# Heavy-lift multirotor drone

**Who it is for**
- Farm, delivery and survey contractors who move loads where vehicles can't go.
- We sell through dealers, who repair machines in small workshops with hand tools.

**What it must do**
- Carry 10 kg, hung on a 25 mm webbing sling or a karabiner.
- Take off with a load up to 300 x 300 x 300 mm already hanging beneath it.
- Hover for 12 minutes with the full load, on about 3,000 W.
- Run at 44.4 V, to suit the chargers that our dealers stock.
- Hold height and land under control, fully loaded, if one rotor stops.
- Hold position by satellite, and fly by radio control.

**Size and mass**
- Under 25 kg at take-off with load; heavier machines face stricter licensing in many markets.
- Ready to fly: at most 2,000 mm across and 800 mm high.
- Packed: stands on its own feet within 1,100 x 1,100 mm. One person packs and unpacks it without tools.

**Use in the field**
- Outdoors, in dust and light showers.
- The battery is changed without tools.
- Anything not locked for flight must be plain to see.
- The pilot must be able to tell the nose from the tail.

**Business**
- 150 machines a year.
- A middle-priced working machine: cost matters, but not ahead of payload and safety.

**Shop and suppliers**
- We have general machining, sheet-metal, plate-cutting, welding and assembly shops, and outside moulders, casters, extruders, finishers and circuit-board assemblers. We neither make nor buy carbon composite.

The designer's answer:

**1. Loads to design for**

Eight arms with motors and brackets at about 0.8 kg each, a 3.9 kg battery and some 2.2 kg of hub, legs and tray make about 12.5 kg. I size for 22.5 kg loaded, or 221 N. Three cases set the structure:
- 50 N up from one rotor at full thrust
- 100 N down on one motor, from a hard landing or a hand
- 98 N on the load hook

**2. Enough rotors to lose one**

With six rotors of alternating hand, losing one forces the opposite one to stop too, or the torques don't balance. Four are left, at 221 / 4 = 55 N each. Eight do better. At an estimated peak of 45 N, the dead rotor's two neighbours and the two at right angles to it give 45 N each, the opposite one 37 N, and the last two 19 N. Lift, tilt and torque balance at 254 N. I choose eight.

**3. Propellers as large as the packed size allows**

The propellers are 466 mm across on a 1,280 mm circle. Neighbouring discs clear by about 23 mm, and the span is about 1,745 mm.

Propellers of 536 mm would just fit the 2,000 mm limit and cut ideal hover power by 13%. Their arms are about 90 mm longer, though. Standing on legs of this height they could hang only some 57° below level, and the footprint would reach 1.2 m. Longer legs would cure that but add mass.

**4. Arms that thrust holds open**

Arms folding sideways would have to cross at several levels. Pull-off arms would mean eight power plugs handled at every flight. I fold them down.

- **Stop:** thrust gives 50 N x 469 mm = 23.4 N m at the pivot. Two M4 screw heads, 28 mm above it, press on the root bracket with 840 N. The latch carries none of the lift.
- **Latch:** 100 N down on the motor puts about 1,150 N on a 6 mm catch pin, about 40 mm above the pivot. A hook closes on it with a 3° cam, which friction locks, then drops 1.8 mm over the pin. It can't turn back until lifted, and a half-shut hook stands proud.
- **Friction:** disc springs press two fibre washers with 950 N. At a mean radius of 3.8 mm and a friction coefficient near 0.28 that is 2 N m. Folded 72°, an arm has its motor about 0.21 m out from the pivot, so its 0.8 kg pulls with at most 1.7 N m and it stays there. Nearer level it may sink.

For carrying, the front and rear arms fold to 90°, onto rubber bumpers. The side arms meet the skids' foam at 74.3°.

**5. A hub of two thin plates**

Plates 3 mm thick and 40 mm apart take the arm's moment as a couple: 23.4 N m / 43 mm = 545 N in each. One plate would have to take it in bending. Phenolic laminate makes the lower plate about 0.33 kg, against 0.64 kg in aluminium, and insulates the power board above it. Milled 6061 brackets join the plates at each arm; two dowels place each bracket.

**6. Tubes for arms and legs**

Each arm is 28 x 1.5 mm 6061 tube. At the socket's mouth, 400 mm from the rotor, full thrust gives 20 N m over 785 mm³, or 25 MPa. The tube bends 1.4 mm at the tip. The 100 N on a motor doubles the stress to 51 MPa; 6061-T6 yields at about 275 MPa.

Leg struts are 28 x 1 mm in 7075. The whole 221 N on one skid, 143 mm outside the bracket's mouth, gives 57 MPa. The hub stands 492 mm up and the eye's underside 334 mm, so the 300 mm load fits below.

Held only by friction in its clamps, a strut could turn when a skid is kicked, and the machine could tip with its propellers running. An M4 cross screw therefore pins each strut in both clamps. A kick of 100 N at the skid's end, 240 mm out, gives 24 N m. Over the 27 mm between the strut's walls that is 890 N on each, or about 220 MPa where the 1 mm wall bears on the screw; 7075 yields at about 500 MPa.

**7. Motor and controller together at the tip**

A direct-drive motor at 170 rpm/V gives 0.056 N m per ampere, so 25 A makes the 1.4 N m expected at peak. The stator and magnets are bought; we make the base, bell, flux ring and shaft. Two 696 bearings carry the shaft. Thrust passes from its circlip into the lower bearing, which seats against a shoulder.

The speed controller lies in the motor mount below. Only a power pair and a signal lead then cross the fold, where a controller in the hub would send three heavy phase leads. A thermal pad takes its heat to the mount, and a hole drains the tray.

**8. Battery and load on the centre line**

A 44.4 V, 16 Ah pack lies on a tray under the hub, between two padded lips and under two straps. Unplug the pack, undo the straps, lift it over the front lip and draw it out. The load eye is under the tray's middle, so a still load doesn't tilt the machine.

**9. Leads, power and compass**

- The power board fuses each arm at 30 A and is laid out for 200 A; eight motors at full thrust draw 184 A.
- Each arm's leads pass up to 14 mm above the pivot, so a 90° fold takes about 14 x π/2 = 22 mm. A loose turn in the hub supplies it.
- The compass stands on a mast, 195 mm above the power board and its currents.
- Red fittings on two arms and red front skid sleeves mark the nose.

**Making 150 a year**

- **Hub plates, cover, deck:** routed laminate, with no tooling; inside corners are rounded for the cutter.
- **Tray, motor plates, propeller clamps:** laser-cut 5052; only the tray is bent.
- **Brackets, sockets, mounts, latches:** milled. At 1,200 of most of them a year, fixtures pay but casting dies are hard to justify.
- **Pins, standoffs, motor parts:** turned; pivot pins and rotor shafts are hardened and ground.
- **Tubes:** sawn and drilled.
- **Propellers:** injection moulded in PA6-GF30, 600 of each hand a year. The twist would take long to mill. The trailing edge is 0.9 mm thick so that the nylon fills it, which costs some efficiency. Propellers and bells are balanced before fitting.
- **Foam sleeves:** moulded.
- **Power boards and speed controllers:** assembled outside, and coated with acrylic after soldering, with the connectors masked.

**Assembly and service**

1. Build the motors and screw them to their plates.
2. Fit each controller in its mount, draw the leads through tube and socket, and clamp the arm. Small set screws hold its angle. The motor plugs in as its plate goes on.
3. Dowel and screw the brackets to the lower plate. Add standoffs, fold stops, leg brackets, tray posts and power board.
4. Pin in the arms, set their friction and plug them in.
5. Add the deck and flight controller, then upper plate, latches, mast and cover. Pick the stop shims so that each latch shuts without play.
6. Fit the legs, with a cross screw through each end of the strut, then tray and battery. Check every motor's direction, then fit the propellers.

A propeller comes off with two screws. Four more release a motor and uncover its controller. The power board is slow to reach: 39 screws hold the upper plate, besides the latches.

**Check against the brief**

- **10 kg on a 25 mm sling or karabiner:** met; the eye opens 28 x 12 mm, and its bar sees about 7 MPa of the 275 MPa at which 6061-T6 yields. The tray, as a beam between its posts with the battery's 38 N also at the middle, sees (98 + 38) x 136 / 4 N mm over 136 mm³, or 34 MPa; 5052-H32 yields at about 190 MPa.
- **300 mm load beneath:** met with a sling; 334 mm under the eye, and about 380 mm between the struts at 300 mm height. A karabiner too long for the 34 mm left above the load must lie over until the load lifts.
- **12 minutes at 3,000 W:** missed by estimate, and still to be tested. At 22.5 kg, ideal power is 221 N x 8.13 m/s = 1.8 kW, or 3.3 kW at 54% overall. That draws 75 A, and 85% of the pack lasts 11 minutes. At 21 kg it would be 3.0 kW and 12 minutes, so 1.5 kg must come out of arms, hub and legs. If that can't be found, would the buyer accept 11 minutes at 3.3 kW?
- **44.4 V:** met; twelve cells of 3.7 V.
- **One rotor stopped:** to be tested; 254 N against 221 N rests on the 45 N estimate and on the flight controller. To hold 221 N, four motors then give about 1.1 N m each, against 0.7 N m rated; how long they can do so before overheating must be worked out before release.
- **Satellite position and radio control:** equipment fitted; position holding to be tested.
- **Under 25 kg:** met by estimate, at about 22.5 kg.
- **Ready to fly:** met, about 1,745 mm across and 714 mm high, against 2,000 and 800 mm.
- **Packed on its feet, without tools:** met at about 980 mm square, against 1,100 mm, with the arms folded 72° and each propeller turned some 10° from crosswise so that neighbours pass. At 90° the front and rear arms reach below the skids, so that position is only for carrying or a case. One person can do it arm by arm, lifting each latch against about 24 N.
- **Dust and showers:** missed. The boards are coated, but the motors and controller trays aren't sealed. The flight controller and radios also need a shield under the slotted cover, and the motors sealed bearings; the model has neither yet. With both, it is then to be tested.
- **Battery change without tools:** met; one plug and two straps, all undone by hand.
- **Repair with hand tools:** met for arms, motors and controllers, which screws, nuts and plugs hold. Motor bearings are pressed in, so a dealer exchanges the whole motor.
- **Unlocked parts plain to see:** missed; a half-shut hook stands only 1.8 mm proud, and a fully open one can lie flat, turned 25° aside. Each latch needs a switch that closes only when the hook has dropped over the catch pin; until all eight close, a red lamp must show and the motors must refuse to start. Still to be worked out are the switch's leads and its place, where it mustn't take a hook lying flat and open for a shut one. That is then to be tested.
- **Nose from tail:** to be tested at working distance.
- **150 a year:** suited to these processes, with no carbon composite.
- **Middle price:** not costed; parts, tooling and labour must be priced before release.

The model below still lacks the latch switches, the shield, the sealed bearings and the weight saving. No machine may be released without the first three, nor without the last unless the buyer accepts 11 minutes at 3.3 kW.

design.py (build123d, millimetres) builds the pieces and their assembly, and ends with product, the parts list, where each made piece names the folder of its shop programs. Its other words: bodies: what moves as one, the first standing still; joins: how the copies of a body hold; joints: a tree, each at 0 in the pose drawn; stops: copies that meet at the end of a range; springs: their two ends; cables: drawn only; order: each copy with the way it comes from, and how far; show: about six seconds of the product at work; carries: the load of its use; yearly: how many are made in a year; spec: the ratings, loads, sizes and flows of such a product; drives: what moves each axis; tools: tool points with their payload; balances: it walks, flies, swims or balances. Part 1 of 2:

FILE: design.py
"""Heavy-lift octocopter for a 10 kg load: eight folding arms, eight direct-drive rotors, two T legs."""
import functools
import math

from build123d import *


# Screw holes
m3_clear, m4_clear = 3.4, 4.5

# Hub. The nose lies along +x, between the two red arms.
arm_count = 8
arm_angles = [22.5 + 45 * k for k in range(arm_count)]
red_arms = (0, 7)
plate_t, plate_gap, plate_flats = 3, 40, 308
lower_z = 492
floor_z = lower_z + plate_t
upper_z = floor_z + plate_gap
roof_z = upper_z + plate_t
lug_w, lower_lug_r, upper_lug_r = 40, 170, 177
opening_flats = 130
window_r, window_half = (86, 122), (19, 30)
standoff_d, standoff_r, standoff_tap = 6, 144, 9
standoff_angles = (0, 45, 90, 135, 225, 270, 315)
cover_t, cover_gap, cover_screw_r, cover_waist_r, cover_tip = 2, 8, 93, 81, 7
cover_slots, cover_slot_w = ((0, 32, 76), (22.5, 42, 66)), 6  # turn from an arm, inner and outer radius

# Root bracket and fold
bracket_r, bracket_w, cheek_gap = (130, 182), 38, 24
bracket_screws = [(r, t) for r in (136, 166) for t in (-15.5, 15.5)]
bracket_tap, latch_tap = 9, 17
dowel_r, dowel_d, dowel_len, dowel_hole, dowel_clear = 158, 3, 8, 2.98, 3.1  # two for each bracket, into the lower plate
bracket_dowels = [(dowel_r, t) for _, t in bracket_screws[:2]]
pivot_r, pivot_z, pivot_d, stop_gap = 176, 501, 5.1, 5.5  # the pin's M5 thread passes the reamed holes
web_r = (156, pivot_r - stop_gap)
cheek_window, bracket_corner = (148.5, 19, 26), 8.5  # radius of its middle, length, height
fork_play, fork_lead_in = 0.2, 0.8
cable_bore, bracket_cable_bore, bracket_bush, socket_bush, socket_bush_x = 14, 16, (16.04, 13, 14), (14.2, 7.4, 8), 2
dihedral, axis_rise = 4, 12  # the tube's axis passes above the pivot
fold_range, side_fold_range = 90, 74.3

# Flight stop: two screw heads on the tongue's back. Their shims are picked so that the shut latch leaves no play
stop_screw, stop_tap, stop_shim, stop_screws = (4, 8), 9, (8, 4.1, 0.5), [(-7, 28), (7, 28)]  # beside and above the pivot
tongue_back = stop_gap - stop_screw[0] - stop_shim[2]
tongue_top, tongue_front, eye_r, eye_blend = 33, 13, 5, 5.5

# Friction hinge, 2 N m: disc springs draw the pin's shoulder on the tongue, and the tongue on the far cheek
friction_washer, disc_springs, pivot_nut = (10, 5.2, 0.5), (10, 5.2, 3.15), (5, 8, 4.7, 6.2)  # nut: thread, flats, height of the hexagon, height
tongue_w = cheek_gap - 2 * friction_washer[2]
pivot_pin_d, journal_d, journal_hole, pivot_head, pivot_flat = pivot_d - 0.04, 7.96, 8, (12, 2), 4.45
cheek_step, cheek_step_r = 2, pivot_r - pivot_flat - 0.05  # the flat of the pin's head lies against this step
pivot_neck_z, pivot_shoulder_z = 0.5 - cheek_step, (cheek_gap - bracket_w) / 2  # from the near cheek's outer face
pivot_thread_z, pivot_end = -bracket_w - 1.5, -bracket_w - 11

# Folded stop under each front and rear root
fold_stop_arms, bumper_x, bumper_size = (0, 3, 4, 7), 30, (12, 12, 3)
fold_stop_heel, fold_stop_t, fold_stop_toe = 146, 5, 6

# Latch, for 100 N on the motor, which is 1150 N on the catch pin. It is lifted to turn, and drops over the pin when shut
latch_r, catch_r, catch_d, catch_hole, catch_len = 163, 184, 6, 5.98, 22
latch_t, latch_tail, latch_head, latch_reach = 13, 8, 12, 20
latch_slot, latch_slope, latch_roof = 6.8, 3, 5.5  # the groove in its underside: width, degrees of its cam, depth
latch_lock_d, latch_lock, latch_lift = 7, 1.8, 2.2  # the locking hole, how far the pin stands in it, and how far the latch rises
catch_depth = catch_len - (roof_z + latch_roof + latch_lock - pivot_z - tongue_top)
latch_spring, latch_seat, latch_seat_d = (11.6, 8.8, 5), 5, 12
latch_bore, latch_clear, latch_sunk = 8, 9, 5
latch_shank, latch_collar = (7.96, latch_sunk + plate_t + latch_seat + latch_spring[2]), (8.6, latch_spring[2] - latch_lift)
latch_screw_head, latch_thread, latch_relief, latch_screw_slot = (11.9, 3), (6, 8.5), (4.5, 2), 1.5

# Tube clamps: a slit sleeve with lugs under it
tube_d, sleeve_d, sleeve_bore = 28, 32, 28.1
tube_wall = 1.5
keel_w, keel_blend, lug_drop, lug_len, lug_blend, pinch_drop = 13, 6.5, 25, 8, 5.5, 21
slit_w, slit_saw_r, slit_drop = 1.5, 20, 32
locator_back, locator_d, locator_hole = 14, 2, 2.2  # from the tube's end to its locating screw
socket_mouth, socket_len, socket_bore, socket_lugs, socket_slit = 69, 50, 47, (9,), 16
mount_mouth, mount_len, mount_bore = -77, 39, 36
cap_len, cap_gap, cap_t, cap_seat_d = 31, 1, 4, 7
ear_w, ear_top, ear_blend, neck_blend = 43, 7, 6.5, 3.2
cap_screws = [(mount_mouth + x, y) for x in (5, cap_len - 5) for y in (-18.5, 18.5)]
arm_len = 469  # pivot to rotor axis
tube_from = socket_mouth - socket_bore
tube_len = arm_len + mount_mouth + mount_bore - tube_from
socket_locator, mount_locator = tube_from + locator_back, mount_mouth + mount_bore - locator_back

# Motor mount: a tray for the speed controller, closed by the motor plate
tray_outline = [(-38, 17), (-14, 27), (14, 27), (37, 21)]
tray_nose, tray_z, tray_floor = 40, (-3, 14.5), 2
tray_pocket = [(-35, 6.5), (-22, 21), (-13, 24.5), (13, 24.5), (22, 22), (36, 5)]
tray_screws = [(x, s * y) for x, y in ((-34, 13.5), (32.5, 16)) for s in (-1, 1)]
tray_tap, tray_port, tray_port_z, port_bush = 7, 12, 6, (12.2, 7, 5)
drain_x, drain_d = -31, 2  # at the low end of the tray
motor_plate_t = 2
motor_z = tray_z[1] + motor_plate_t
esc_t, esc_screws, esc_boss, pocket_corner = 1.6, [(-10, -19.5), (-10, 19.5), (31.5, 0)], 6, 5.5
esc_inlet, esc_signal_x, esc_wire_hole = (-29.5, 3.4), -23, 2.15
pad_x, pad_size, pad_gap = 10, (24, 36, 2.5), 2  # the thermal pad is squeezed by a fifth
esc_z = tray_z[0] + tray_floor + pad_gap
esc_top = esc_z + esc_t
phase_x, phase_pitch, phase_hole = 24.8, 3.5, 1.9  # MR30 connector between controller and motor
phase_body, phase_nose, phase_window = (5.2, 12, 3.5), (3.8, 10.4, 5), (5.4, 12.2)

# Motor, from the top of its plate
base_d, base_t, base_bolt_circle, pilot_d, pilot_h = 40, 5.5, 32, 20, 1.5
stator_d, stator_bore, stator_z, slots, poles = 58, 20, (9, 19), 24, 28
stem_d, stem_top, stator_shoulder_d = stator_bore - 0.05, 22.3, 24
bearing_bore, bearing_d, bearing_w, bearing_seat_d, bearing_lip_d = 6, 15, 5, 14.99, 13  # 696 ball bearings
lower_seat_d = 15.02  # the lower bearing slides into its seat, so that no press load passes through the balls
shim_d, shim_t = 8.5, 0.5
air_gap, magnet_t = 0.5, 2
bell_d, ring_bore, ring_z = 66, 63, (7.5, 21)
bell_under, bell_top, bell_hub_d, bell_spigot = stem_top + shim_t, 29, 22, (62.96, 60, 19.3)
bell_slope = [(33, 23.5), (31.5, 25), (13, 27)]  # radius, height
spokes, spoke_w, bell_window_r = 6, 4, (13, 29)
shaft_seat_d, collar_d, collar_room, collar_h, shaft_groove, shaft_end = 6.03, 7, 7.6, 1.5, (5, 0.75), -4.5

# Propeller
prop_r, prop_hub_d, prop_hub_h, prop_pilot, prop_screw_pitch = 233, 20, 4.4, 4, 12
prop_hole_d, hub_clamp_d, washer_t, shaft_pilot_d = 3.2, 21, 2.5, 3.94
# radius, leading edge, trailing edge, thickness, blade angle, rise
blade_rows = [(0, 12, -12, 4.4, 0, 0), (12, 12, -12, 4.4, 0, 0), (30, 11.5, -12.5, 4.4, 13, 1), (50, 13, -20, 4.2, 21, 2.5),
              (70, 14, -26, 3.8, 20, 3.5), (90, 14.5, -27.5, 3.4, 16.5, 4.2), (120, 14.5, -25, 3, 12.5, 5.5), (150, 14, -21, 2.6, 10, 7),
              (180, 13, -17, 2.2, 8.5, 8), (210, 10.5, -12.5, 1.8, 7, 9), (prop_r, 8, -8.5, 1.5, 6.5, 9.5)]
blade_edge = 0.9  # the round trailing edge, as thick as the nylon needs to fill it
prop_angles = (101, 84, 100, 85, 99, 85, 93, 88)

# Landing gear
leg_splay, skid_y, skid_d, skid_wall, skid_len = 19, 302, 18, 1, 480
foam_d, foam_bore, foam_len, foam_end = 40, 17.5, 175, 5
skid_z = foam_d / 2
strut_wall = 1
leg_len = (lower_z - skid_z) / math.cos(math.radians(leg_splay))
leg_y = skid_y - leg_len * math.sin(math.radians(leg_splay))
tee_mouth, tee_foot, tee_bore, tee_lugs, tee_slit = 40, 11.5, 28, (6,), 12  # its round foot leaves the foam 8 mm of travel
tee_len = tee_mouth + tee_foot
skid_bore, tee_lead_in, tee_seat, tee_seat_d = 18.1, 0.8, 11, 6.5
leg_wedge, leg_len_out, leg_bore, leg_lugs, leg_slit = 15, 44, 42, (6,), 16
leg_flange_t, leg_pad_w, leg_flange_y, leg_relief = 6, 36, (124, 162), (10, 4)
strut_len = round(leg_len - leg_wedge - leg_len_out + leg_bore - (tee_mouth - tee_bore), 1)
cross_screw, cross_seat, cross_boss = (4, 35), 17, 9  # pins the strut in a clamp: its head's seat from the axis, and the boss round it
leg_cross, tee_cross = 30, 20  # from each clamp's mouth

# Battery tray
carrier_z, carrier_t, post_at, post_d, carrier_waist, carrier_flat = 354, 3, 68, 8, 59, 35
carrier_edge, carrier_ear, carrier_corner = post_at + 7, 12, 6
post_washer = (24, m4_clear, 3)  # on both sides of the lower plate
post_len, post_tap = lower_z - post_washer[2] - carrier_z - carrier_t, 15
battery_size, grip_pad, strap_x, strap_w, strap_t = (170, 2 * carrier_waist, 94), (146, 110, 2), 20, 20, 1.5
battery_z = carrier_z + carrier_t + grip_pad[2]
lip_w, lip_h, lip_bend_r, lip_pad_t = 40, 9, 3, 2  # the battery's padded end stops, and their height above its pad
lip_x, lip_pad_h = battery_size[0] / 2 + 0.5 + lip_pad_t, grip_pad[2] + lip_h - lip_bend_r
cargo_eye, cargo_opening, cargo_round = (10, 60, 20), (28, 12), 2  # for a 25 mm sling or a karabiner
cargo_screws, cargo_tap, countersink_d = [(0, y) for y in (-26, -18, 18, 26)], 8.5, 6.8
plug_at, plug_size, plug_nose = (42, -79, 411), (26, 13, 54), (23, 10, 16)

# Electronics
board_flats, board_t, board_gap = 130, 1.6, 5
board_z = floor_z + board_gap
board_top = board_z + board_t
board_screws = [(x, y) for x in (-40, 40) for y in (-40, 40)]
inlets, inlet_hole = [(-1, -26), (30, -26)], 5.5  # plus, minus
grommet_hole, battery_lead_d = 14, 8
outlet_r, outlet_pitch, signal_at, link_r = 56.5, 5, (61, 10.9), 62.5
supply_angles = (180, 90)  # the flight controller has two supplies
tie_r, tie_hole, tie_loop, tie_z = 87, 4.8, (9.6, 7.4, 3.6), 505  # a cable tie holds each arm's leads behind their plug
coil_start, coil_pitch, coil_radius, coil_z = 96, 32, 11.5, 517  # the slack of the arms' leads
deck_size, deck_t, deck_gap, deck_tap = 92, 2, 20, 7.5
deck_z = board_top + deck_gap
controller_size, radio_size, radio_y, damper_t = (84, 44, 14), (40, 20, 10), 35, 2

# Satellite antenna
mast_x, mast_d, mast_wall, mast_len, mast_bore = -141, 8, 1, 148, 8.1
foot_d, foot_t, foot_neck, foot_h, foot_depth, foot_bolt_circle = 26, 5, 14.5, 28, 20, 19
seat_d, seat_t, seat_neck, seat_h, seat_depth, seat_bolt_circle = 36, 2, 14.5, 15, 12, 28
keyed_angles, mast_key_hole, mast_lead_in = (0, 130, 230), 3.1, 0.5  # uneven screws and two keying screws keep the compass on the nose
antenna_d, antenna_h, antenna_seam, antenna_tap, antenna_lead_d = 68, 17, (6, 0.6), 5, 3
mast_z = roof_z + foot_h - foot_depth
seat_z = mast_z + mast_len - seat_depth
mast_keys, mast_ties = (foot_depth / 2, mast_len - seat_depth / 2), (48, 112)  # from the mast's lower end

UP = (Align.CENTER, Align.CENTER, Align.MIN)
DOWN = (Align.CENTER, Align.CENTER, Align.MAX)


def polar(r, angle, t=0):
    """The point r out along a direction and t to its left."""
    c, s = math.cos(math.radians(angle)), math.sin(math.radians(angle))
    return r * c - t * s, r * s + t * c


def mirrored(half):
    """A closed outline, anticlockwise, from its half at +y."""
    return [(x, -y) for x, y in half] + half[::-1]


def turned(outline):
    """A round piece from its section: (radius, z) corners."""
    with BuildPart() as piece:
        with BuildSketch(Plane.XZ):
            Polygon(*outline, align=None)
        revolve(axis=Axis.Z)
    return piece.part


def ring(outer, inner, height):
    with BuildPart() as piece:
        with BuildSketch():
            Circle(outer / 2)
            Circle(inner / 2, mode=Mode.SUBTRACT)
        extrude(amount=height)
    return piece.part


def drill(points, d, z, depth):
    """Flat-bottomed holes in the piece being built, from the level z downward (upward if depth is negative)."""
    return [Solid.make_cylinder(d / 2, abs(depth), Plane((x, y, min(z, z - depth)))) for x, y in points]


root_holes = [polar(r, a, t) for a in arm_angles for r, t in bracket_screws]
dowel_holes = [polar(r, a, t) for a in arm_angles for r, t in bracket_dowels]
tie_holes = [polar(tie_r, a) for a in arm_angles]
standoff_holes = [polar(standoff_r, a) for a in standoff_angles]
cover_holes = [polar(cover_screw_r, a) for a in arm_angles]
latch_holes = [polar(latch_r, a) for a in arm_angles]
post_holes = [(x, y) for x in (-post_at, post_at) for y in (-post_at, post_at)]
foot_holes = [polar(foot_bolt_circle / 2, a) for a in keyed_angles]
seat_holes = [polar(seat_bolt_circle / 2, a) for a in keyed_angles]
mast_screws = [(mast_x + x, y) for x, y in foot_holes]
motor_holes = [polar(base_bolt_circle / 2, a) for a in (0, 90, 180, 270)]
prop_holes = [(-prop_screw_pitch / 2, 0), (prop_screw_pitch / 2, 0)]
leg_holes = [(s * x, y - leg_y) for s in (-1, 1) for x, y in (polar(r, arm_angles[1], t) for r, t in bracket_screws if t > 0)]



def hub_outline(lug_r):
    """An octagon with a lug under each arm."""
    root = (plate_flats / 2 - lug_w / 2 * math.sin(math.radians(22.5))) / math.cos(math.radians(22.5))
    corners = [polar(r, a, t) for a in arm_angles for r, t in ((root, -lug_w / 2), (lug_r, -lug_w / 2), (lug_r, lug_w / 2), (root, lug_w / 2))]
    with BuildSketch() as outline:
        Polygon(*corners, align=None)
        fillet(outline.vertices().filter_by(lambda v: math.hypot(v.X, v.Y) > lug_r), 4)
        fillet(outline.vertices().filter_by(lambda v: abs(math.hypot(v.X, v.Y) - math.hypot(root, lug_w / 2)) < 0.01), 6)
    return outline.sketch


def make_lower_plate():
    with BuildPart() as plate:
        extrude(hub_outline(lower_lug_r), amount=plate_t)
        add(drill(root_holes + standoff_holes + board_screws, m3_clear, plate_t, plate_t), mode=Mode.SUBTRACT)
        add(drill(post_holes, m4_clear, plate_t, plate_t), mode=Mode.SUBTRACT)
        add(drill(dowel_holes, dowel_clear, plate_t, plate_t) + drill(tie_holes, tie_hole, plate_t, plate_t), mode=Mode.SUBTRACT)
        add(drill(inlets, grommet_hole, plate_t, plate_t), mode=Mode.SUBTRACT)  # battery leads
    return plate.part


def make_upper_plate():
    with BuildPart() as plate:
        extrude(hub_outline(upper_lug_r), amount=plate_t)
        with BuildSketch() as openings:
            RegularPolygon(opening_flats / 2, arm_count, major_radius=False)
            with PolarLocations(0, arm_count):
                Polygon(*mirrored(list(zip(window_r, window_half))), align=None)
            fillet(openings.vertices(), 8)
        extrude(amount=plate_t, mode=Mode.SUBTRACT)
        add(drill(root_holes + standoff_holes + cover_holes + mast_screws, m3_clear, plate_t, plate_t), mode=Mode.SUBTRACT)
        add(drill(latch_holes, latch_clear, plate_t, plate_t), mode=Mode.SUBTRACT)
    return plate.part


def make_cover():
    """An eight-pointed star with rays of cooling slots."""
    tip = cover_screw_r + cover_tip
    with BuildPart() as cover:
        with BuildSketch() as outline:
            with BuildLine():
                for a in arm_angles:
                    Line(polar(tip, a, -cover_tip), polar(tip, a, cover_tip))
                    ThreePointArc(polar(tip, a, cover_tip), polar(cover_waist_r, a + 22.5), polar(tip, a + 45, -cover_tip))
            make_face()
            fillet(outline.vertices(), 5)
            for turn, inner, outer in cover_slots:
                with PolarLocations((inner + outer) / 2, arm_count, start_angle=arm_angles[0] + turn):
                    SlotOverall(outer - inner, cover_slot_w, mode=Mode.SUBTRACT)
        extrude(amount=cover_t)
        add(drill(cover_holes, m3_clear, cover_t, cover_t), mode=Mode.SUBTRACT)
    return cover.part


def make_controller_deck():
    with BuildPart() as deck:
        with BuildSketch():
            RectangleRounded(deck_size, deck_size, 6)
        extrude(amount=deck_t)
        add(drill(board_screws, m3_clear, deck_t, deck_t), mode=Mode.SUBTRACT)
    return deck.part


def tray_face():
    """The outline that the motor mount and the motor plate share."""
    with BuildSketch() as outline:
        with BuildLine():
            Polyline(*[(x, -y) for x, y in tray_outline[::-1]], *tray_outline)
            x, y = tray_outline[-1]
            ThreePointArc((x, y), (tray_nose, 0), (x, -y))
        make_face()
        fillet(outline.vertices().filter_by(lambda v: abs(v.X) < 20), 40)
        fillet(outline.vertices().filter_by(lambda v: abs(v.X - x) < 0.01), 3)
    return outline.sketch



def make_motor_plate():
    with BuildPart() as plate:
        extrude(tray_face(), amount=motor_plate_t)
        with BuildSketch():
            Circle(pilot_d / 2 + 0.1)
            with Locations((phase_x, 0)):
                RectangleRounded(*phase_window, 1.1)  # the motor's plug is potted in here
        extrude(amount=motor_plate_t, mode=Mode.SUBTRACT)
        add(drill(motor_holes + tray_screws, m3_clear, motor_plate_t, motor_plate_t), mode=Mode.SUBTRACT)
    return plate.part


def carrier_face(tab_x):
    """The tray's floor, with a tab out to tab_x at each end. The straps lie in its hollow sides."""
    side = [(carrier_edge, carrier_edge), (carrier_edge - carrier_ear, carrier_edge), (carrier_flat, carrier_waist)]
    with BuildSketch() as floor:
        Polygon(*mirrored(side + [(-x, y) for x, y in side[::-1]])[::-1], align=None)
        fillet(floor.vertices(), carrier_corner)
        Rectangle(2 * tab_x, lip_w)
        with Locations(*post_holes):
            Circle(m4_clear / 2, mode=Mode.SUBTRACT)
    return floor.sketch


def make_battery_tray():
    """A lip is bent up at each end of the battery."""
    top = carrier_t + grip_pad[2] + lip_h
    with BuildPart() as tray:
        extrude(carrier_face(carrier_edge), amount=carrier_t, dir=(0, 0, 1))
        with BuildSketch(Plane.XZ):
            RectangleRounded(2 * (lip_x + carrier_t), 3 * top, lip_bend_r + carrier_t, align=(Align.CENTER, Align.MIN))
            with Locations((0, carrier_t)):
                RectangleRounded(2 * lip_x, 3 * top, lip_bend_r, align=(Align.CENTER, Align.MIN), mode=Mode.SUBTRACT)
            Rectangle(3 * lip_x, top, align=(Align.CENTER, Align.MIN), mode=Mode.INTERSECT)
        extrude(amount=lip_w / 2, both=True)
        with Locations(*[(x, y, carrier_t) for x, y in cargo_screws]):
            CounterSinkHole(m3_clear / 2, countersink_d / 2, counter_sink_angle=90)
    return tray.part


def make_post_washer():
    return ring(*post_washer)


def make_cargo_eye():
    """A staple under the middle of the tray, with round edges where the sling lies"""
    (thick, width, height), (gap, depth) = cargo_eye, cargo_opening
    with BuildPart() as eye:
        with BuildSketch(Plane.YZ) as side:
            Rectangle(width, height, align=(Align.CENTER, Align.MAX))
            fillet(side.vertices().group_by(Axis.Y)[0], height - depth)
            RectangleRounded(gap, 2 * depth, 5.5, mode=Mode.SUBTRACT)
        extrude(amount=thick / 2, both=True)
        fillet(eye.edges().filter_by(lambda e: abs(e.center().X) > thick / 2 - 0.01 and abs(e.center().Y) < gap / 2 + 0.01 and e.center().Z > -depth - 0.01), cargo_round)
        add(drill(cargo_screws, 3, 0, cargo_tap), mode=Mode.SUBTRACT)
    return eye.part


def standoff(d, length, thread, depth):
    """A round post, tapped from both ends."""
    with BuildPart() as post:
        Cylinder(d / 2, length, align=UP)
        chamfer(post.edges().filter_by(GeomType.CIRCLE), 0.3)
        add(drill([(0, 0)], thread, length, depth) + drill([(0, 0)], thread, 0, -depth), mode=Mode.SUBTRACT)
    return post.part


def make_hub_standoff():
    return standoff(standoff_d, plate_gap, 3, standoff_tap)


def make_deck_standoff():
    return standoff(standoff_d, deck_gap, 3, deck_tap)


def make_cover_standoff():
    return standoff(standoff_d, cover_gap, 3, cover_gap)


def make_tray_post():
    return standoff(post_d, post_len, 4, post_tap)


# Tube clamps

def clamp_section():
    """The sleeve and its keel, seen along the tube."""
    with BuildSketch() as section:
        Circle(sleeve_d / 2)
        Rectangle(keel_w, lug_drop, align=(Align.CENTER, Align.MAX))
        fillet(section.vertices().filter_by(lambda v: abs(abs(v.X) - keel_w / 2) < 0.01 and v.Y > 1 - lug_drop), keel_blend)
    return section.sketch


def keel_gaps(length, lugs, run_out):
    """What is cut from the keel before, between and behind the lugs, seen from the side."""
    ends = [-20, *(x + s * lug_len / 2 for x in lugs for s in (-1, 1)), length + run_out]
    with BuildSketch() as gaps:
        for start, end in zip(ends[::2], ends[1::2]):
            if end > 0:
                with Locations(((start + end) / 2, -sleeve_d / 2 - 10)):
                    RectangleRounded(end - start, 20, lug_blend)
    return gaps.sketch


def clamp(length, depth, lugs, slit, run_out=20, cross=0):
    """A slit sleeve along +x with its mouth at the origin; the pinch screws go in from +y, and so does a cross screw through the tube."""
    with BuildPart() as sleeve:
        extrude(Plane.YZ * clamp_section(), amount=length, dir=(1, 0, 0))
        extrude(Plane.XZ * keel_gaps(length, lugs, run_out), amount=sleeve_d / 2, both=True, mode=Mode.SUBTRACT)
        if cross:
            with Locations(Location((cross, cross_seat - cross_screw[1] / 2, 0), (-90, 0, 0))):
                Cylinder(cross_boss / 2, cross_screw[1])
        with Locations(Plane.YZ):
            Cylinder(sleeve_bore / 2, depth, align=UP, mode=Mode.SUBTRACT)
            Cone(sleeve_bore / 2 + 0.5, sleeve_bore / 2, 0.5, align=UP, mode=Mode.SUBTRACT)
        with BuildSketch(Plane.XZ):
            with Locations((slit / 2 - 10, -slit_drop)):
                SlotCenterToCenter(slit + 20, 2 * slit_saw_r)
        extrude(amount=slit_w / 2, both=True, mode=Mode.SUBTRACT)
        with Locations(*[Location((x, 0, -pinch_drop), (-90, 0, 0)) for x in lugs]):
            Cylinder(m3_clear / 2, keel_w, align=UP, mode=Mode.SUBTRACT)
            Cylinder(3 / 2, keel_w, align=DOWN, mode=Mode.SUBTRACT)
        if cross:
            with Locations(Location((cross, 0, 0), (-90, 0, 0))):
                Cylinder(m4_clear / 2, sleeve_d, align=UP, mode=Mode.SUBTRACT)
                Cylinder(cross_screw[0] / 2, sleeve_d, align=DOWN, mode=Mode.SUBTRACT)
    return sleeve.part


# Where each clamp lies in its piece
socket_clamp = Pos(socket_mouth, 0, 0) * Rot(0, 0, 180)
tee_clamp = Location(Plane((0, 0, tee_mouth), x_dir=(0, 0, -1), z_dir=(-1, 0, 0)))
leg_axis = Rot(leg_splay, 0, 0)
leg_clamp = leg_axis * Location(Plane((0, 0, -leg_wedge - leg_len_out), x_dir=(0, 0, 1), z_dir=(0, 1, 0)))
# The pivot, level, in the socket's own frame
socket_pivot = Pos(0, 0, -axis_rise) * Rot(0, dihedral, 0)
catch_place = socket_pivot * Pos(catch_r - pivot_r, 0, tongue_top - catch_depth)
stop_places = [socket_pivot * Pos(-tongue_back, y, z) * Rot(0, -90, 0) for y, z in stop_screws]
# Where the folded socket meets its bumper, from the middle of the lower plate's underside
bumper_place = Pos(pivot_r, 0, pivot_z - lower_z) * Rot(0, fold_range - dihedral, 0) * Pos(bumper_x, 0, axis_rise - sleeve_d / 2 - bumper_size[2])


def make_root_bracket():
    """Two cheeks and a web. x is the radius from the hub's centre; the web's outer face is the arm's stop."""
    inner, outer = bracket_r
    with BuildPart() as bracket:
        with BuildSketch(Plane.XZ) as side:
            with Locations((inner, 0)):
                Rectangle(outer - inner, plate_gap, align=Align.MIN)
            fillet(side.vertices().group_by(Axis.X)[-1], outer - pivot_r)
            with Locations((cheek_window[0], plate_gap / 2)):
                RectangleRounded(*cheek_window[1:], bracket_corner, mode=Mode.SUBTRACT)
            with Locations((pivot_r, pivot_z - floor_z)):
                Circle(pivot_d / 2, mode=Mode.SUBTRACT)
        extrude(amount=bracket_w / 2, both=True)
        with BuildSketch():
            with Locations((web_r[0], 0)):
                RectangleRounded(50, cheek_gap, bracket_corner, align=(Align.MAX, Align.CENTER))
            near, far = cheek_gap / 2 + fork_play, -cheek_gap / 2
            Polygon((web_r[1], far), (outer - fork_lead_in, far), (outer + 1, far - fork_lead_in - 1),
                    (outer + 1, near + fork_lead_in + 1), (outer - fork_lead_in, near), (web_r[1], near), align=None)
            with Locations((cheek_step_r, bracket_w / 2 - cheek_step)):
                Rectangle(20, 20, align=Align.MIN)
        extrude(amount=plate_gap, mode=Mode.SUBTRACT)
        with Locations(Location((pivot_r, 0, pivot_z - floor_z), (-90, 0, 0))):
            Cylinder(journal_hole / 2, bracket_w, align=UP, mode=Mode.SUBTRACT)
        add(drill(bracket_dowels, dowel_hole, 0, plate_t - dowel_len), mode=Mode.SUBTRACT)
        with Locations(Location((web_r[1], 0, pivot_z + axis_rise - floor_z), (0, -90, 0))):
            Cylinder(bracket_cable_bore / 2, 20, align=UP, mode=Mode.SUBTRACT)
        add(drill(bracket_screws, 3, plate_gap, bracket_tap) + drill(bracket_screws, 3, 0, -bracket_tap), mode=Mode.SUBTRACT)
        add(drill([(latch_r, 0)], latch_thread[0], plate_gap, latch_tap), mode=Mode.SUBTRACT)
        add(drill([(latch_r, 0)], latch_bore, plate_gap, latch_sunk), mode=Mode.SUBTRACT)
    return bracket.part


def make_fold_stop():
    """A gusset on the two outer screws of a root bracket; it carries the bumper that the folded arm rests on."""
    toe = (bumper_place * Pos(bumper_size[0] / 2 + 1, 0, 0)).position
    top = toe.X + toe.Z * math.tan(math.radians(90 + dihedral - fold_range))
    with BuildPart() as stop:
        with BuildSketch(Plane.XZ):
            Polygon((fold_stop_heel, 0), (fold_stop_heel, -fold_stop_t), (toe.X - fold_stop_toe, toe.Z), (toe.X, toe.Z), (top, 0), align=None)
        extrude(amount=bracket_w / 2, both=True)
        with Locations(*[(pivot_r, s * (bumper_size[1] + bracket_w) / 2, -fold_stop_t) for s in (-1, 1)]):
            Box(80, bracket_w, 40, align=DOWN, mode=Mode.SUBTRACT)
        add(drill(bracket_screws[2:], m3_clear, 0, fold_stop_t), mode=Mode.SUBTRACT)
    return stop.part


def tongue_side():
    """The socket's tongue from the side: a round eye, and a back that stands off the web, so that it can't pinch the leads."""
    front, drop = socket_mouth - socket_len, axis_rise - sleeve_d / 2
    level = [(tongue_front, tongue_top), (-tongue_back, tongue_top), (-tongue_back, 0)]
    corners = [(p.X, p.Z) for p in ((socket_pivot * Pos(x, 0, z)).position for x, z in level)]
    x, z = polar(eye_r, math.degrees(math.atan2(drop, front) - math.acos(eye_r / math.hypot(front, drop))))
    with BuildSketch() as side:
        Polygon(*corners, (x, z - axis_rise), (front, -sleeve_d / 2), (front, sleeve_d / 2 + 2), align=None)
        with Locations((0, -axis_rise)):
            Circle(eye_r)
        fillet(side.vertices().sort_by_distance((-tongue_back, eye_r - axis_rise, 0))[0], eye_blend)
        with Locations((0, -axis_rise)):
            Circle(pivot_d / 2, mode=Mode.SUBTRACT)
    return side.sketch


def make_arm_socket():
    with BuildPart() as socket:
        extrude(Plane.XZ * tongue_side(), amount=tongue_w / 2, both=True)
        add(socket_clamp * clamp(socket_len, socket_bore, socket_lugs, socket_slit))
        add(drill([(socket_locator, 0)], locator_d, sleeve_d / 2, sleeve_d / 2), mode=Mode.SUBTRACT)
        with Locations(Plane.YZ.offset(-10)):
            Cylinder(cable_bore / 2, 10 + tube_from, align=UP, mode=Mode.SUBTRACT)
        with Locations(catch_place):
            Cylinder(catch_hole / 2, catch_len, align=UP, mode=Mode.SUBTRACT)
        with Locations(*stop_places):
            Cylinder(stop_screw[0] / 2, stop_tap, align=DOWN, mode=Mode.SUBTRACT)
    return socket.part


def make_pivot_pin():
    """Its journal slides in the near cheek, and the flat of its head keeps it from turning with the arm."""
    thread, r, journal, (head_d, head_h) = pivot_nut[0] / 2, pivot_pin_d / 2, journal_d / 2, pivot_head
    top = pivot_neck_z + head_h
    with BuildPart() as pin:
        add(turned([(0, pivot_end), (thread - 0.6, pivot_end), (thread, pivot_end + 0.6), (thread, pivot_thread_z + 0.5), (r, pivot_thread_z + 1),
                    (r, pivot_shoulder_z), (journal - 0.3, pivot_shoulder_z), (journal, pivot_shoulder_z + 0.3),
                    (journal, pivot_neck_z), (head_d / 2, pivot_neck_z), (head_d / 2, top - 0.4), (head_d / 2 - 0.4, top), (0, top)]))
        split(bisect_by=Plane.YZ.offset(-pivot_flat))
    return pin.part


def latch_cam():
    """Centre and radius of the groove's middle line; its outer flank touches the pin when the latch is shut."""
    reach = catch_r - latch_r
    throw = reach * math.tan(math.radians(latch_slope))
    return (0, -throw), math.hypot(reach, throw) + (catch_d - latch_slot) / 2


def latch_lock_at():
    (x, y), radius = latch_cam()
    along, aside = polar(radius, latch_slope)
    return x + along, y + aside


def make_latch():
    """A hook that turns about the origin. The outer flank of its groove is a self-locking cam, which draws the arm onto its stop.
    At the groove's end it drops with a hole over the pin, and can't turn back until it is lifted."""
    with BuildPart() as latch:
        with BuildSketch() as plan:
            lean = math.degrees(math.asin((latch_head - latch_tail) / latch_reach))
            tail, head = polar(latch_tail, 90 + lean), polar(latch_head, 90 + lean)
            Polygon(*mirrored([tail, (latch_reach + head[0], head[1])]), align=None)
            Circle(latch_tail)
            with Locations((latch_reach, 0)):
                Circle(latch_head)
            with Locations(Rot(0, 0, -latch_range()) * Pos(catch_r - latch_r - latch_slot / 2, latch_slot / 2)):  # where the pin leaves
                RectangleRounded(30, 30, latch_slot / 2, align=(Align.MIN, Align.MAX), mode=Mode.SUBTRACT)
            fillet(plan.vertices().filter_by(lambda v: v.Y < -5 and abs(v.X - latch_reach) > 5 and v.X > latch_tail), 1.2)
            Circle(latch_bore / 2, mode=Mode.SUBTRACT)
        extrude(amount=latch_t)
        with BuildSketch():
            SlotArc(CenterArc(*latch_cam(), latch_slope, -latch_range(), mode=Mode.PRIVATE).edge(), latch_slot)
        extrude(amount=latch_roof, dir=(0, 0, 1), mode=Mode.SUBTRACT)
        add(drill([latch_lock_at()], latch_lock_d, latch_t, latch_t - latch_roof) + drill([(0, 0)], latch_seat_d, latch_t, latch_t - latch_seat), mode=Mode.SUBTRACT)
    return latch.part


def latch_range():
    """How far the latch opens before its flank meets the head of the bracket's screw."""
    x, y = bracket_screws[-1][0] - latch_r, bracket_screws[-1][1]
    lean = math.asin((latch_head - latch_tail) / latch_reach)
    return round(math.degrees(math.atan2(y, x) - lean - math.asin((latch_tail + 5.5 / 2) / math.hypot(x, y))), 1)


def make_latch_screw():
    """A slotted M6 shoulder screw; the shoulder stands in a bored seat of the bracket and sets the spring's squeeze, and the collar ends the latch's lift."""
    (shank_d, shank), (head_d, head_h), (thread_d, thread), (relief_d, relief) = latch_shank, latch_screw_head, latch_thread, latch_relief
    r, end, (collar, collar_len) = thread_d / 2, -shank - thread, latch_collar
    with BuildPart() as screw:
        add(turned([(0, end), (r - 0.7, end), (r, end + 0.7), (r, -shank - relief), (relief_d / 2, -shank - relief), (relief_d / 2, -shank),
                    (shank_d / 2 - 0.3, -shank), (shank_d / 2, 0.3 - shank), (shank_d / 2, -collar_len), (collar / 2, -collar_len), (collar / 2, 0),
                    (head_d / 2, 0), (head_d / 2, head_h - 0.4), (head_d / 2 - 0.4, head_h), (0, head_h)]))
        with Locations((0, 0, head_h)):
            Box(head_d, latch_screw_slot, latch_screw_slot, align=DOWN, mode=Mode.SUBTRACT)
    return screw.part



def make_arm_tube():
    with BuildPart() as tube:
        with BuildSketch(Plane.YZ):
            Circle(tube_d / 2)
            Circle(tube_d / 2 - tube_wall, mode=Mode.SUBTRACT)
        extrude(amount=tube_len)
        with Locations((locator_back, 0, 0), (tube_len - locator_back, 0, 0)):
            Cylinder(locator_hole / 2, tube_d + 2, mode=Mode.SUBTRACT)
    return tube.part


def make_leg_strut():
    """Its two cross holes, for tee and leg bracket, lie a quarter turn apart."""
    with BuildPart() as strut:
        add(ring(tube_d, tube_d - 2 * strut_wall, strut_len))
        with Locations(Location((0, 0, tee_bore - tee_cross), (90, 0, 0)), Location((0, 0, strut_len - leg_bore + leg_cross), (0, 90, 0))):
            Cylinder(m4_clear / 2, tube_d + 2, mode=Mode.SUBTRACT)
    return strut.part


def make_skid():
    with BuildPart() as skid:
        with BuildSketch(Plane.YZ):
            Circle(skid_d / 2)
            Circle(skid_d / 2 - skid_wall, mode=Mode.SUBTRACT)
        extrude(amount=skid_len / 2, both=True)
        Cylinder(m3_clear / 2, skid_d + 2, rotation=(90, 0, 0), mode=Mode.SUBTRACT)
    return skid.part


def make_mast():
    """A keying screw passes one wall at each end, and bears on the other."""
    with BuildPart() as mast:
        add(ring(mast_d, mast_d - 2 * mast_wall, mast_len))
        with Locations(*[Location((0, 0, z), (0, -90, 0)) for z in mast_keys]):
            Cylinder(mast_key_hole / 2, mast_d, align=UP, mode=Mode.SUBTRACT)
    return mast.part


def pocket_face(inset=0):
    with BuildSketch() as pocket:
        Polygon(*mirrored(tray_pocket), align=None)
        fillet(pocket.vertices(), pocket_corner)
        if inset:
            offset(amount=-inset)
    return pocket.sketch


def eared_section(low, high):
    """The sleeve with an ear on each side, from the level low to high."""
    with BuildSketch() as section:
        Circle(sleeve_d / 2)
        with Locations((0, (low + high) / 2)):
            Rectangle(ear_w + 10, high - low)
        fillet(section.vertices().filter_by(lambda v: abs(v.X) < ear_w / 2 and low - 0.01 < v.Y < high + 0.01), ear_blend)
        Rectangle(ear_w, 2 * sleeve_d, mode=Mode.INTERSECT)
    return section.sketch


def mount_plan():
    """Ears, neck and tray from above."""
    (neck_x, neck_y), (flare_x, flare_y) = tray_outline[:2]
    half = [(mount_mouth, ear_w / 2), (mount_mouth + cap_len, ear_w / 2), (neck_x - 2, neck_y - 2 * (flare_y - neck_y) / (flare_x - neck_x)), (neck_x, neck_y)]
    with BuildSketch() as plan:
        Polygon(*mirrored(half), align=None)
        add(tray_face())
        fillet(plan.vertices().filter_by(lambda v: abs(v.X - neck_x + 2) < 0.01), neck_blend)
    return plan.sketch


def make_tube_cap():
    """The lower half of the motor mount's clamp."""
    with BuildPart() as cap:
        with BuildSketch(Plane.YZ.offset(mount_mouth)):
            add(eared_section(-cap_gap / 2 - cap_t, 0))
            with Locations((0, -cap_gap / 2)):
                Rectangle(2 * ear_w, sleeve_d, align=(Align.CENTER, Align.MIN), mode=Mode.SUBTRACT)
            Circle(sleeve_bore / 2, mode=Mode.SUBTRACT)
        extrude(amount=cap_len)
        add(drill(cap_screws, m3_clear, 0, sleeve_d) + drill(cap_screws, cap_seat_d, -cap_gap / 2 - cap_t, sleeve_d), mode=Mode.SUBTRACT)
    return cap.part


def make_motor_mount():
    bottom, top = tray_z
    with BuildPart() as mount:
        extrude(Plane.YZ.offset(mount_mouth) * eared_section(bottom, ear_top), amount=mount_len, dir=(1, 0, 0))
        extrude(mount_plan(), amount=sleeve_d, both=True, mode=Mode.INTERSECT)
        extrude(Plane.XY.offset(bottom) * tray_face(), amount=top - bottom, dir=(0, 0, 1))
        with Locations(Plane.YZ.offset(mount_mouth)):
            Cylinder(sleeve_bore / 2, mount_bore, align=UP, mode=Mode.SUBTRACT)
            Cone(sleeve_bore / 2 + 0.5, sleeve_bore / 2, 0.5, align=UP, mode=Mode.SUBTRACT)
        with Locations((mount_mouth, 0, cap_gap / 2)):  # the cap's place
            Box(cap_len + 0.5, 2 * ear_w, sleeve_d, align=(Align.MIN, Align.CENTER, Align.MAX), mode=Mode.SUBTRACT)
        add(drill(cap_screws, 3, sleeve_d / 2, sleeve_d / 2) + drill([(mount_locator, 0)], locator_d, sleeve_d / 2, sleeve_d / 2), mode=Mode.SUBTRACT)
        extrude(Plane.XY.offset(esc_z) * pocket_face(), amount=top - esc_z, dir=(0, 0, 1), mode=Mode.SUBTRACT)
        with BuildSketch(Plane.XY.offset(esc_z)):  # the bed of the thermal pad, between the board's three bosses
            add(pocket_face())
            for (x, y), outward in zip(esc_screws, (-90, 90, 0)):
                with Locations(Pos(x, y) * Rot(0, 0, outward) * Pos(10, 0)):
                    SlotCenterToCenter(20, esc_boss, mode=Mode.SUBTRACT)
            offset(amount=0.3 - pocket_corner)
            offset(amount=pocket_corner - 0.3)
        extrude(amount=-pad_gap, mode=Mode.SUBTRACT)
        with Locations(Location((mount_mouth + mount_bore, 0, tray_port_z), (0, 90, 0))):
            Cylinder(tray_port / 2, 10, align=UP, mode=Mode.SUBTRACT)
        add(drill(tray_screws, 3, top, tray_tap) + drill(esc_screws, 2.5, esc_z, esc_z - bottom), mode=Mode.SUBTRACT)
        add(drill([(drain_x, 0)], drain_d, esc_z, esc_z - bottom), mode=Mode.SUBTRACT)
    return mount.part


# Motor

def make_motor_base():
    foot, pilot, stem, seat, lip = base_d / 2, pilot_d / 2, stem_d / 2, bearing_seat_d / 2, bearing_lip_d / 2
    lower_seat, low, high = lower_seat_d / 2, bearing_w - pilot_h, stem_top - bearing_w
    with BuildPart() as base:
        add(turned([(lower_seat + 0.3, -pilot_h), (pilot - 0.4, -pilot_h), (pilot, 0.4 - pilot_h), (pilot, 0), (foot, 0), (foot, base_t - 0.5), (foot - 0.5, base_t),
                    (stator_shoulder_d / 2, base_t), (stator_shoulder_d / 2, stator_z[0]), (stem, stator_z[0]), (stem, stem_top - 0.5), (stem - 0.5, stem_top),
                    (seat + 0.3, stem_top), (seat, stem_top - 0.3), (seat, high), (lip, high), (lip, low), (lower_seat, low), (lower_seat, 0.3 - pilot_h)]))
        add(drill(motor_holes, 3, base_t, base_t), mode=Mode.SUBTRACT)
    return base.part


def bell_windows():
    with BuildSketch() as windows:
        Circle(bell_window_r[1])
        Circle(bell_window_r[0], mode=Mode.SUBTRACT)
        with PolarLocations(0, spokes):
            Rectangle(bell_d / 2, spoke_w, align=(Align.MIN, Align.CENTER), mode=Mode.SUBTRACT)
        fillet(windows.vertices(), 3)
    return windows.sketch


def make_bell():
    """The spoked top of the rotor. Propeller seat: a 4 mm pilot and two M3 at 12 mm."""
    spigot_d, spigot_bore, spigot_z = bell_spigot
    with BuildPart() as bell:
        add(turned([(bearing_bore / 2, bell_under), (spigot_bore / 2, bell_under), (spigot_bore / 2, spigot_z), (spigot_d / 2 - 0.3, spigot_z), (spigot_d / 2, spigot_z + 0.3),
                    (spigot_d / 2, ring_z[1]), (bell_d / 2, ring_z[1]), *bell_slope, (bell_hub_d / 2, bell_top), (collar_room / 2, bell_top),
                    (collar_room / 2, collar_z), (bearing_bore / 2 + 0.3, collar_z), (bearing_bore / 2, collar_z - 0.3)]))
        extrude(bell_windows(), amount=bell_top, mode=Mode.SUBTRACT)
        add(drill(prop_holes, 3, bell_top, bell_top), mode=Mode.SUBTRACT)
    return bell.part


def make_flux_ring():
    (bottom, top), inner, outer = ring_z, ring_bore / 2, bell_d / 2
    return turned([(inner, bottom), (outer - 0.3, bottom), (outer, bottom + 0.3), (outer, top), (inner + 0.3, top), (inner, top - 0.3)])


collar_z = bell_top - collar_h - 0.1
clip_z = -pilot_h - shim_t  # the upper flank of the circlip's groove
shaft_top = bell_top + prop_hub_h - 1


def make_rotor_shaft():
    r, (groove_d, groove_w) = bearing_bore / 2, shaft_groove
    return turned([(0, shaft_end), (r - 0.5, shaft_end), (r, shaft_end + 0.5), (r, clip_z - groove_w), (groove_d / 2, clip_z - groove_w), (groove_d / 2, clip_z), (r, clip_z),
                   (r, bell_under), (shaft_seat_d / 2, bell_under), (shaft_seat_d / 2, collar_z), (collar_d / 2, collar_z), (collar_d / 2, collar_z + collar_h),
                   (shaft_pilot_d / 2, collar_z + collar_h), (shaft_pilot_d / 2, shaft_top - 0.5), (shaft_pilot_d / 2 - 0.5, shaft_top), (0, shaft_top)])


def make_stator():
    with BuildPart() as stator:
        with BuildSketch(Plane.XY.offset(stator_z[0])):
            Circle(stator_d / 2)
            Circle(stator_d / 2 - 1.5, mode=Mode.SUBTRACT)
            with PolarLocations(stator_d / 2, slots, start_angle=180 / slots):
                Rectangle(6, 1.8, mode=Mode.SUBTRACT)
            with PolarLocations(22, slots):
                Rectangle(12, 2.4)
            Circle(17)
            Circle(stator_bore / 2, mode=Mode.SUBTRACT)
        extrude(amount=stator_z[1] - stator_z[0])
    return stator.part


def make_winding():
    """A coil on each tooth, and the ring of their connections below."""
    height = stator_z[1] - stator_z[0]
    with BuildPart() as coil:
        with BuildSketch(Plane.YZ.offset(18.5)):
            with Locations((0, sum(stator_z) / 2)):
                RectangleRounded(4.6, height + 5, 2)
                Rectangle(2.4, height, mode=Mode.SUBTRACT)
        extrude(amount=8.5)
    with BuildPart() as winding:
        with PolarLocations(0, slots):
            add(coil.part)
        with Locations((0, 0, stator_z[0] - 3)):
            add(ring(2 * phase_x + 4, 2 * phase_x - 4, 1.2))
    return winding.part


def make_magnets():
    """28 arc magnets in their bed of epoxy, as one piece"""
    inner, outer = stator_d / 2 + air_gap, ring_bore / 2 - 0.03
    with BuildPart() as magnets:
        with BuildSketch(Plane.XY.offset(stator_z[0])):
            Circle(outer)
            Circle(inner, mode=Mode.SUBTRACT)
            with PolarLocations(inner, poles):
                Rectangle(2 * magnet_t - 1, 1.2, mode=Mode.SUBTRACT)
        extrude(amount=stator_z[1] - stator_z[0])
    return magnets.part



def blade_row(r):
    """The blade's sizes at any radius, on smooth curves through blade_rows."""
    rates = [[(v - u) / (b[0] - a[0]) for u, v in zip(a, b)] for a, b in zip(blade_rows, blade_rows[1:])]
    slopes = [rates[0], *([2 * p * q / (p + q) if p * q > 0 else 0 for p, q in zip(a, b)] for a, b in zip(rates, rates[1:])), rates[-1]]
    k = max(i for i, row in enumerate(blade_rows[:-1]) if row[0] <= r)
    h = blade_rows[k + 1][0] - blade_rows[k][0]
    t = (r - blade_rows[k][0]) / h
    return [(1 + 2 * t) * (1 - t) ** 2 * a + t * (1 - t) ** 2 * h * p + t * t * (3 - 2 * t) * b + t * t * (t - 1) * h * q
            for a, b, p, q in zip(blade_rows[k], blade_rows[k + 1], slopes[k], slopes[k + 1])]


def blade_section(x, hand):
    """Back and face of the blade at x: an oval at the hub that becomes a cambered aerofoil. hand is 1 for anticlockwise."""
    _, lead, trail, thick, angle, rise = blade_row(abs(x))
    foil = min(max((abs(x) - prop_hub_d / 2) / 50, 0), 1)
    foil = foil * foil * (3 - 2 * foil)
    way = hand * (1 if x >= 0 else -1)
    # share of the chord, half thickness of the oval and of the aerofoil, camber, share of the round edge
    shape = [(0, 0, 0, 0, 0), (0.003, 0.55, 0, 0, 1), (0.03, 0.85, 0.3, 0.15, 0.2), (0.35, 1.17, 0.95, 1.35, 0),
             (0.65, 1.17, 1.6, 1.5, 0), (0.97, 0.85, 0.9, 0.15, 0), (0.997, 0.55, 0.45, 0, 0.4), (1, 0, 0, 0, 0)][::way]
    edges = []
    for side in (1, -1):
        points = []
        for u, oval, aerofoil, camber, edge in shape:
            y = trail + u * (lead - trail)
            half = thick / 2 * (oval + foil * (aerofoil - oval)) + foil * edge * blade_edge
            z = y * math.tan(math.radians(angle)) + foil * camber * 0.045 * (lead - trail) + side * half
            points.append((x, way * y, prop_hub_h / 2 + rise + z))
        edges.append(Edge.make_bezier(*points))
    return Wire(edges)


@functools.cache
def blades(hand):
    return Solid.make_loft([blade_section(prop_r * k / 20, hand) for k in range(-20, 21)])


def prop_hub():
    """The boss, drafted both ways from its middle."""
    r = prop_hub_d / 2
    return turned([(0, 0), (r - 0.15, 0), (r, prop_hub_h / 2), (r - 0.15, prop_hub_h), (0, prop_hub_h)])


def propeller(hand):
    with BuildPart() as prop:
        add(blades(hand))
        add(prop_hub())
        add(drill([(0, 0)], prop_pilot, prop_hub_h, prop_hub_h) + drill(prop_holes, prop_hole_d, prop_hub_h, prop_hub_h), mode=Mode.SUBTRACT)
    return prop.part


def make_cw_propeller():
    return propeller(-1)


def make_ccw_propeller():
    return propeller(1)


def make_hub_clamp():
    with BuildPart() as plate:
        Cylinder(hub_clamp_d / 2, washer_t, align=UP)
        add(drill(prop_holes, m3_clear, washer_t, washer_t), mode=Mode.SUBTRACT)
    return plate.part


# Landing gear

def leg_flange():
    """Its ears share the lower screws of the two nearest root brackets."""
    (x0, y0), (x1, y1) = leg_holes[2:]
    near, far = (y - leg_y for y in leg_flange_y)
    half = [(x0 + 3, near), (x1 + 6.5, y1 + 2), (x1 - 2, y1 + 5.5), (x1 - 10, far - 8), (leg_pad_w / 2 + 8, far - 8), (leg_pad_w / 2, far)]
    with BuildSketch() as flange:
        Polygon(*half, *[(-x, y) for x, y in half[::-1]], align=None)
        fillet(flange.vertices().filter_by(lambda v: abs(v.Y - far + 8) < 0.01), 8.5)
        fillet(flange.vertices().filter_by(lambda v: abs(v.X) > x1 - 3 or abs(v.Y - near) < 0.01), 3.5)
    return flange.sketch


def make_leg_bracket():
    with BuildPart() as bracket:
        with BuildSketch():
            add(leg_flange())
            Rectangle(leg_pad_w, 100, mode=Mode.INTERSECT)
        extrude(amount=-30)
        split(bisect_by=Plane(leg_axis).offset(-leg_wedge))
        extrude(leg_flange(), amount=leg_flange_t, dir=(0, 0, -1))
        add(leg_clamp * clamp(leg_len_out, leg_bore, leg_lugs, leg_slit, run_out=0, cross=leg_cross))
        add(drill(leg_holes, m3_clear, 0, leg_flange_t), mode=Mode.SUBTRACT)
        add(drill([(0, standoff_r - leg_y)], leg_relief[0], 0, leg_relief[1]), mode=Mode.SUBTRACT)  # room for the standoff's screw
    return bracket.part


def make_skid_tee():
    """The strut comes down along z, and the skid passes through along x, pinned by a cross screw."""
    with BuildPart() as tee:
        add(tee_clamp * clamp(tee_len, tee_bore, tee_lugs, tee_slit, cross=tee_cross))
        with BuildSketch(Plane.YZ):  # the foot is round about the skid
            with Locations((0, sleeve_d / 2 - tee_foot)):
                Rectangle(2 * sleeve_d, sleeve_d, align=(Align.CENTER, Align.MAX))
                Circle(sleeve_d / 2 + 0.05, mode=Mode.SUBTRACT)
            Circle(skid_bore / 2)
        extrude(amount=lug_drop, both=True, mode=Mode.SUBTRACT)
        with Locations(Plane.YZ.offset(-sleeve_d / 2)):
            Cone(skid_bore / 2 + tee_lead_in, skid_bore / 2, tee_lead_in, align=UP, mode=Mode.SUBTRACT)
        with Locations(Rot(90, 0, 0)):
            Cylinder(m3_clear / 2, sleeve_d, align=UP, mode=Mode.SUBTRACT)
            Cylinder(3 / 2, sleeve_d, align=DOWN, mode=Mode.SUBTRACT)
            with Locations((0, 0, tee_seat)):
                Cylinder(tee_seat_d / 2, sleeve_d, align=UP, mode=Mode.SUBTRACT)
    return tee.part


def make_skid_sleeve():
    """A foam cap along z, closed at its far end; its bore is a little tight on the skid."""
    with BuildPart() as sleeve:
        Cylinder(foam_d / 2, foam_len, align=UP)
        fillet(sleeve.edges().filter_by(GeomType.CIRCLE), 3)
        add(drill([(0, 0)], foam_bore, 0, foam_end - foam_len), mode=Mode.SUBTRACT)
    return sleeve.part


# Antenna mast

def make_mast_foot():
    bore = mast_bore / 2
    with BuildPart() as foot:
        add(turned([(0, 0), (foot_d / 2, 0), (foot_d / 2, foot_t - 0.5), (foot_d / 2 - 0.5, foot_t), (foot_neck / 2, foot_t), (foot_neck / 2, foot_h - 1), (foot_neck / 2 - 1, foot_h),
                    (bore + mast_lead_in, foot_h), (bore, foot_h - mast_lead_in), (bore, foot_h - foot_depth), (0, foot_h - foot_depth)]))
        add(drill(foot_holes, 3, foot_t, foot_t), mode=Mode.SUBTRACT)
        with Locations(Location((0, 0, foot_h - foot_depth / 2), (0, -90, 0))):
            Cylinder(3 / 2, foot_d, align=UP, mode=Mode.SUBTRACT)
    return foot.part


def make_antenna_seat():
    bore, neck, flange = mast_bore / 2, seat_neck / 2, seat_h - seat_t
    with BuildPart() as seat:
        add(turned([(bore + mast_lead_in, 0), (neck - 1, 0), (neck, 1), (neck, flange - 3), (neck + 3, flange), (seat_d / 2, flange), (seat_d / 2, seat_h),
                    (0, seat_h), (0, seat_depth), (bore, seat_depth), (bore, mast_lead_in)]))
        add(drill(seat_holes, m3_clear, seat_h, seat_t), mode=Mode.SUBTRACT)
        with Locations(Location((0, 0, seat_depth / 2), (0, -90, 0))):
            Cylinder(3 / 2, seat_d, align=UP, mode=Mode.SUBTRACT)
    return seat.part


def make_antenna():
    """Lid and base meet in a seam."""
    seam_z, seam = antenna_seam
    with BuildPart() as antenna:
        Cylinder(antenna_d / 2, antenna_h, align=UP)
        fillet(antenna.edges().sort_by(Axis.Z)[-1], 5)
        fillet(antenna.edges().sort_by(Axis.Z)[0], 3)
        add(Pos(0, 0, seam_z) * ring(antenna_d + 2, antenna_d - 2 * seam, seam), mode=Mode.SUBTRACT)
        add(drill(seat_holes, 3, 0, -antenna_tap), mode=Mode.SUBTRACT)
    return antenna.part

# Boards

def make_power_board():
    with BuildPart() as board:
        with BuildSketch() as outline:
            RegularPolygon(board_flats / 2, arm_count, major_radius=False)
            fillet(outline.vertices(), 5)
        extrude(amount=board_t)
        add(drill(board_screws, 3.2, board_t, board_t) + drill(inlets, inlet_hole, board_t, board_t), mode=Mode.SUBTRACT)
        add(drill([polar(outlet_r, a, s * outlet_pitch / 2) for a in arm_angles for s in (-1, 1)], 1.9, board_t, board_t), mode=Mode.SUBTRACT)
    return board.part


def make_speed_controller():
    with BuildPart() as board:
        extrude(pocket_face(0.7), amount=esc_t)
        add(drill(esc_screws, 2.7, esc_t, esc_t), mode=Mode.SUBTRACT)
        add(drill(mirrored([esc_inlet]), esc_wire_hole, esc_t, esc_t), mode=Mode.SUBTRACT)
        add(drill([(phase_x, k * phase_pitch) for k in (-1, 0, 1)], phase_hole, esc_t, esc_t), mode=Mode.SUBTRACT)
    return board.part


# Bought pieces

def block(length, width, height, corner=1):
    with BuildPart() as piece:
        with BuildSketch():
            RectangleRounded(length, width, corner)
        extrude(amount=height)
    return piece.part


def hex_socket(across, top, depth):
    with BuildPart() as socket:
        with BuildSketch(Plane.XY.offset(top)):
            RegularPolygon(across / 2, 6, major_radius=False)
        extrude(amount=-depth)
    return socket.part


def shank(d, length):
    return [(0, -length), (0.38 * d, -length), (d / 2, 0.12 * d - length), (d / 2, 0)]


def cap_screw(d, length):
    """ISO 4762."""
    head, key = {3: (5.5, 2.5), 4: (7, 3)}[d]
    return turned([*shank(d, length), (head / 2, 0), (head / 2, 0.9 * d), (head / 2 - 0.1 * d, d), (0, d)]) - hex_socket(key, d, 0.55 * d)


def button_screw(d, length):
    """ISO 7380."""
    head, height, key = {2.5: (4.7, 1.4, 1.5), 3: (5.7, 1.65, 2)}[d]
    dome = [(head / 2, 0), (head / 2, 0.15 * height), (0.45 * head, 0.45 * height), (0.35 * head, 0.8 * height), (0.23 * head, height), (0, height)]
    return turned([*shank(d, length), *dome]) - hex_socket(key, height, 0.65 * height)


def sunk_screw(d, length):
    """ISO 10642."""
    head, height, key = {3: (6.7, 1.86, 2)}[d]
    return turned([*shank(d, length)[:-1], (d / 2, -height), (head / 2, 0), (0, 0)]) - hex_socket(key, 0, 0.6 * height)


def make_pivot_nut():
    """ISO 7040."""
    thread, flats, hexagon, height = pivot_nut
    with BuildPart() as nut:
        add(hex_socket(flats, hexagon, hexagon))
        Cylinder(flats / 2 - 0.2, height, align=UP)
        add(drill([(0, 0)], thread, height, height), mode=Mode.SUBTRACT)
    return nut.part


def set_screw(d, length):
    """ISO 4026."""
    return turned([*shank(d, length), (0, 0)]) - hex_socket(d / 2, 0, d / 2)


def e_clip(groove, outer, thick):
    """DIN 6799, open toward +x."""
    with BuildPart() as clip:
        with BuildSketch():
            Circle(outer / 2)
            Circle(groove / 2, mode=Mode.SUBTRACT)
            Rectangle(outer, 0.85 * groove, align=(Align.MIN, Align.CENTER), mode=Mode.SUBTRACT)
        extrude(amount=thick)
    return clip.part


def dowel(d, length, taper):
    """ISO 8734 or ISO 2338."""
    r = d / 2
    return turned([(0, 0), (r - 0.3, 0), (r, taper), (r, length - taper), (r - 0.3, length), (0, length)])


def make_grommet():
    bore, rim, lip = 5, 7.7, 2
    return turned([(bore, -lip), (rim, -lip), (rim, 0), (grommet_hole / 2, 0), (grommet_hole / 2, plate_t), (rim, plate_t), (rim, plate_t + lip), (bore, plate_t + lip)])


def make_lead_tie():
    """A cable tie whose split arrowhead snaps into the plate, drawn tight round an arm's three leads."""
    stem, barb, rise = tie_hole / 2 - 0.1, tie_hole / 2 + 0.4, tie_z - floor_z
    with BuildPart() as tie:
        add(turned([(0, -plate_t - 3), (stem - 0.6, -plate_t - 3), (barb, -plate_t), (stem, -plate_t), (stem, 0), (5, 0), (5, 1), (stem, 1), (stem, rise - 4), (0, rise - 4)]))
        Box(2.6, 2 * tie_hole, 2 * plate_t, align=DOWN, mode=Mode.SUBTRACT)
        add(Pos(-tie_loop[2] / 2, 0, rise) * Rot(0, 90, 0) * ring(*tie_loop))
    return tie.part


def make_mast_tie():
    """Round the mast and the antenna's lead, which lies on its +y side."""
    with BuildPart() as tie:
        with BuildSketch() as loop:
            Circle(mast_d / 2)
            with Locations((0, (mast_d + antenna_lead_d) / 2)):
                Circle(antenna_lead_d / 2 + 0.1)
            make_hull()
            inside = loop.sketch_local
            offset(amount=0.8)
            add(inside, mode=Mode.SUBTRACT)
        extrude(amount=2.5)
    return tie.part


def make_battery():
    with BuildPart() as battery:
        Box(*battery_size, align=UP)
        fillet(battery.edges(), 4)
    return battery.part


def make_strap():
    """Round battery, pad and tray together."""
    width, height = battery_size[1], battery_z + battery_size[2] - carrier_z
    with BuildPart() as strap:
        with BuildSketch(Plane.YZ) as loop:
            Rectangle(width, height, align=(Align.CENTER, Align.MIN))
            fillet(loop.vertices().group_by(Axis.Y)[-1], 4)
            inside = loop.sketch_local
            offset(amount=strap_t)
            add(inside, mode=Mode.SUBTRACT)
        extrude(amount=strap_w / 2, both=True)
    return strap.part


def make_battery_plug():
    """AS250, the half on the battery's leads, with a nose that enters the other half; both poles as one housing"""
    width, depth, length = plug_size
    with BuildPart() as plug:
        add(Pos(0, 0, -length / 2) * block(width, depth, (length - plug_nose[2]) / 2, 4))
        add(Pos(0, 0, -plug_nose[2] / 2) * block(*plug_nose, 3))
    return plug.part


def make_battery_socket():
    width, depth, length = plug_size
    with BuildPart() as socket:
        add(Pos(0, 0, -plug_nose[2] / 2) * block(width, depth, (length + plug_nose[2]) / 2, 4))
        add(Pos(0, 0, -plug_nose[2] / 2) * block(*plug_nose, 3), mode=Mode.SUBTRACT)
    return socket.part


def make_arm_outlet():
    """XT30, lying on the board with its solder pins at the origin and its nose toward +x."""
    with BuildPart() as outlet:
        add(Pos(3.25, 0, 0) * block(9.5, 10, 5.2))
        add(Pos(11, 0, 0.7) * block(6, 8.64, 3.8, 0.1))
    return outlet.part


def make_arm_plug():
    with BuildPart() as plug:
        add(Pos(15, 0, 0) * block(14, 10, 5.2, 0.1))
        add(Pos(11, 0, 0.7) * block(6, 8.6, 3.8, 0.1), mode=Mode.SUBTRACT)
    return plug.part


def make_phase_socket():
    """MR30, upright on the speed controller."""
    with BuildPart() as socket:
        add(block(*phase_body))
        add(Pos(0, 0, phase_body[2]) * block(*phase_nose))
    return socket.part


def make_phase_plug():
    """MR30, potted flush in the motor plate; it mates as the plate goes on."""
    with BuildPart() as plug:
        add(Pos(0, 0, phase_body[2]) * block(*phase_body[:2], motor_z - esc_top - phase_body[2]))
        add(Pos(0, 0, phase_body[2]) * block(phase_nose[0] - 0.04, *phase_nose[1:]), mode=Mode.SUBTRACT)
    return plug.part
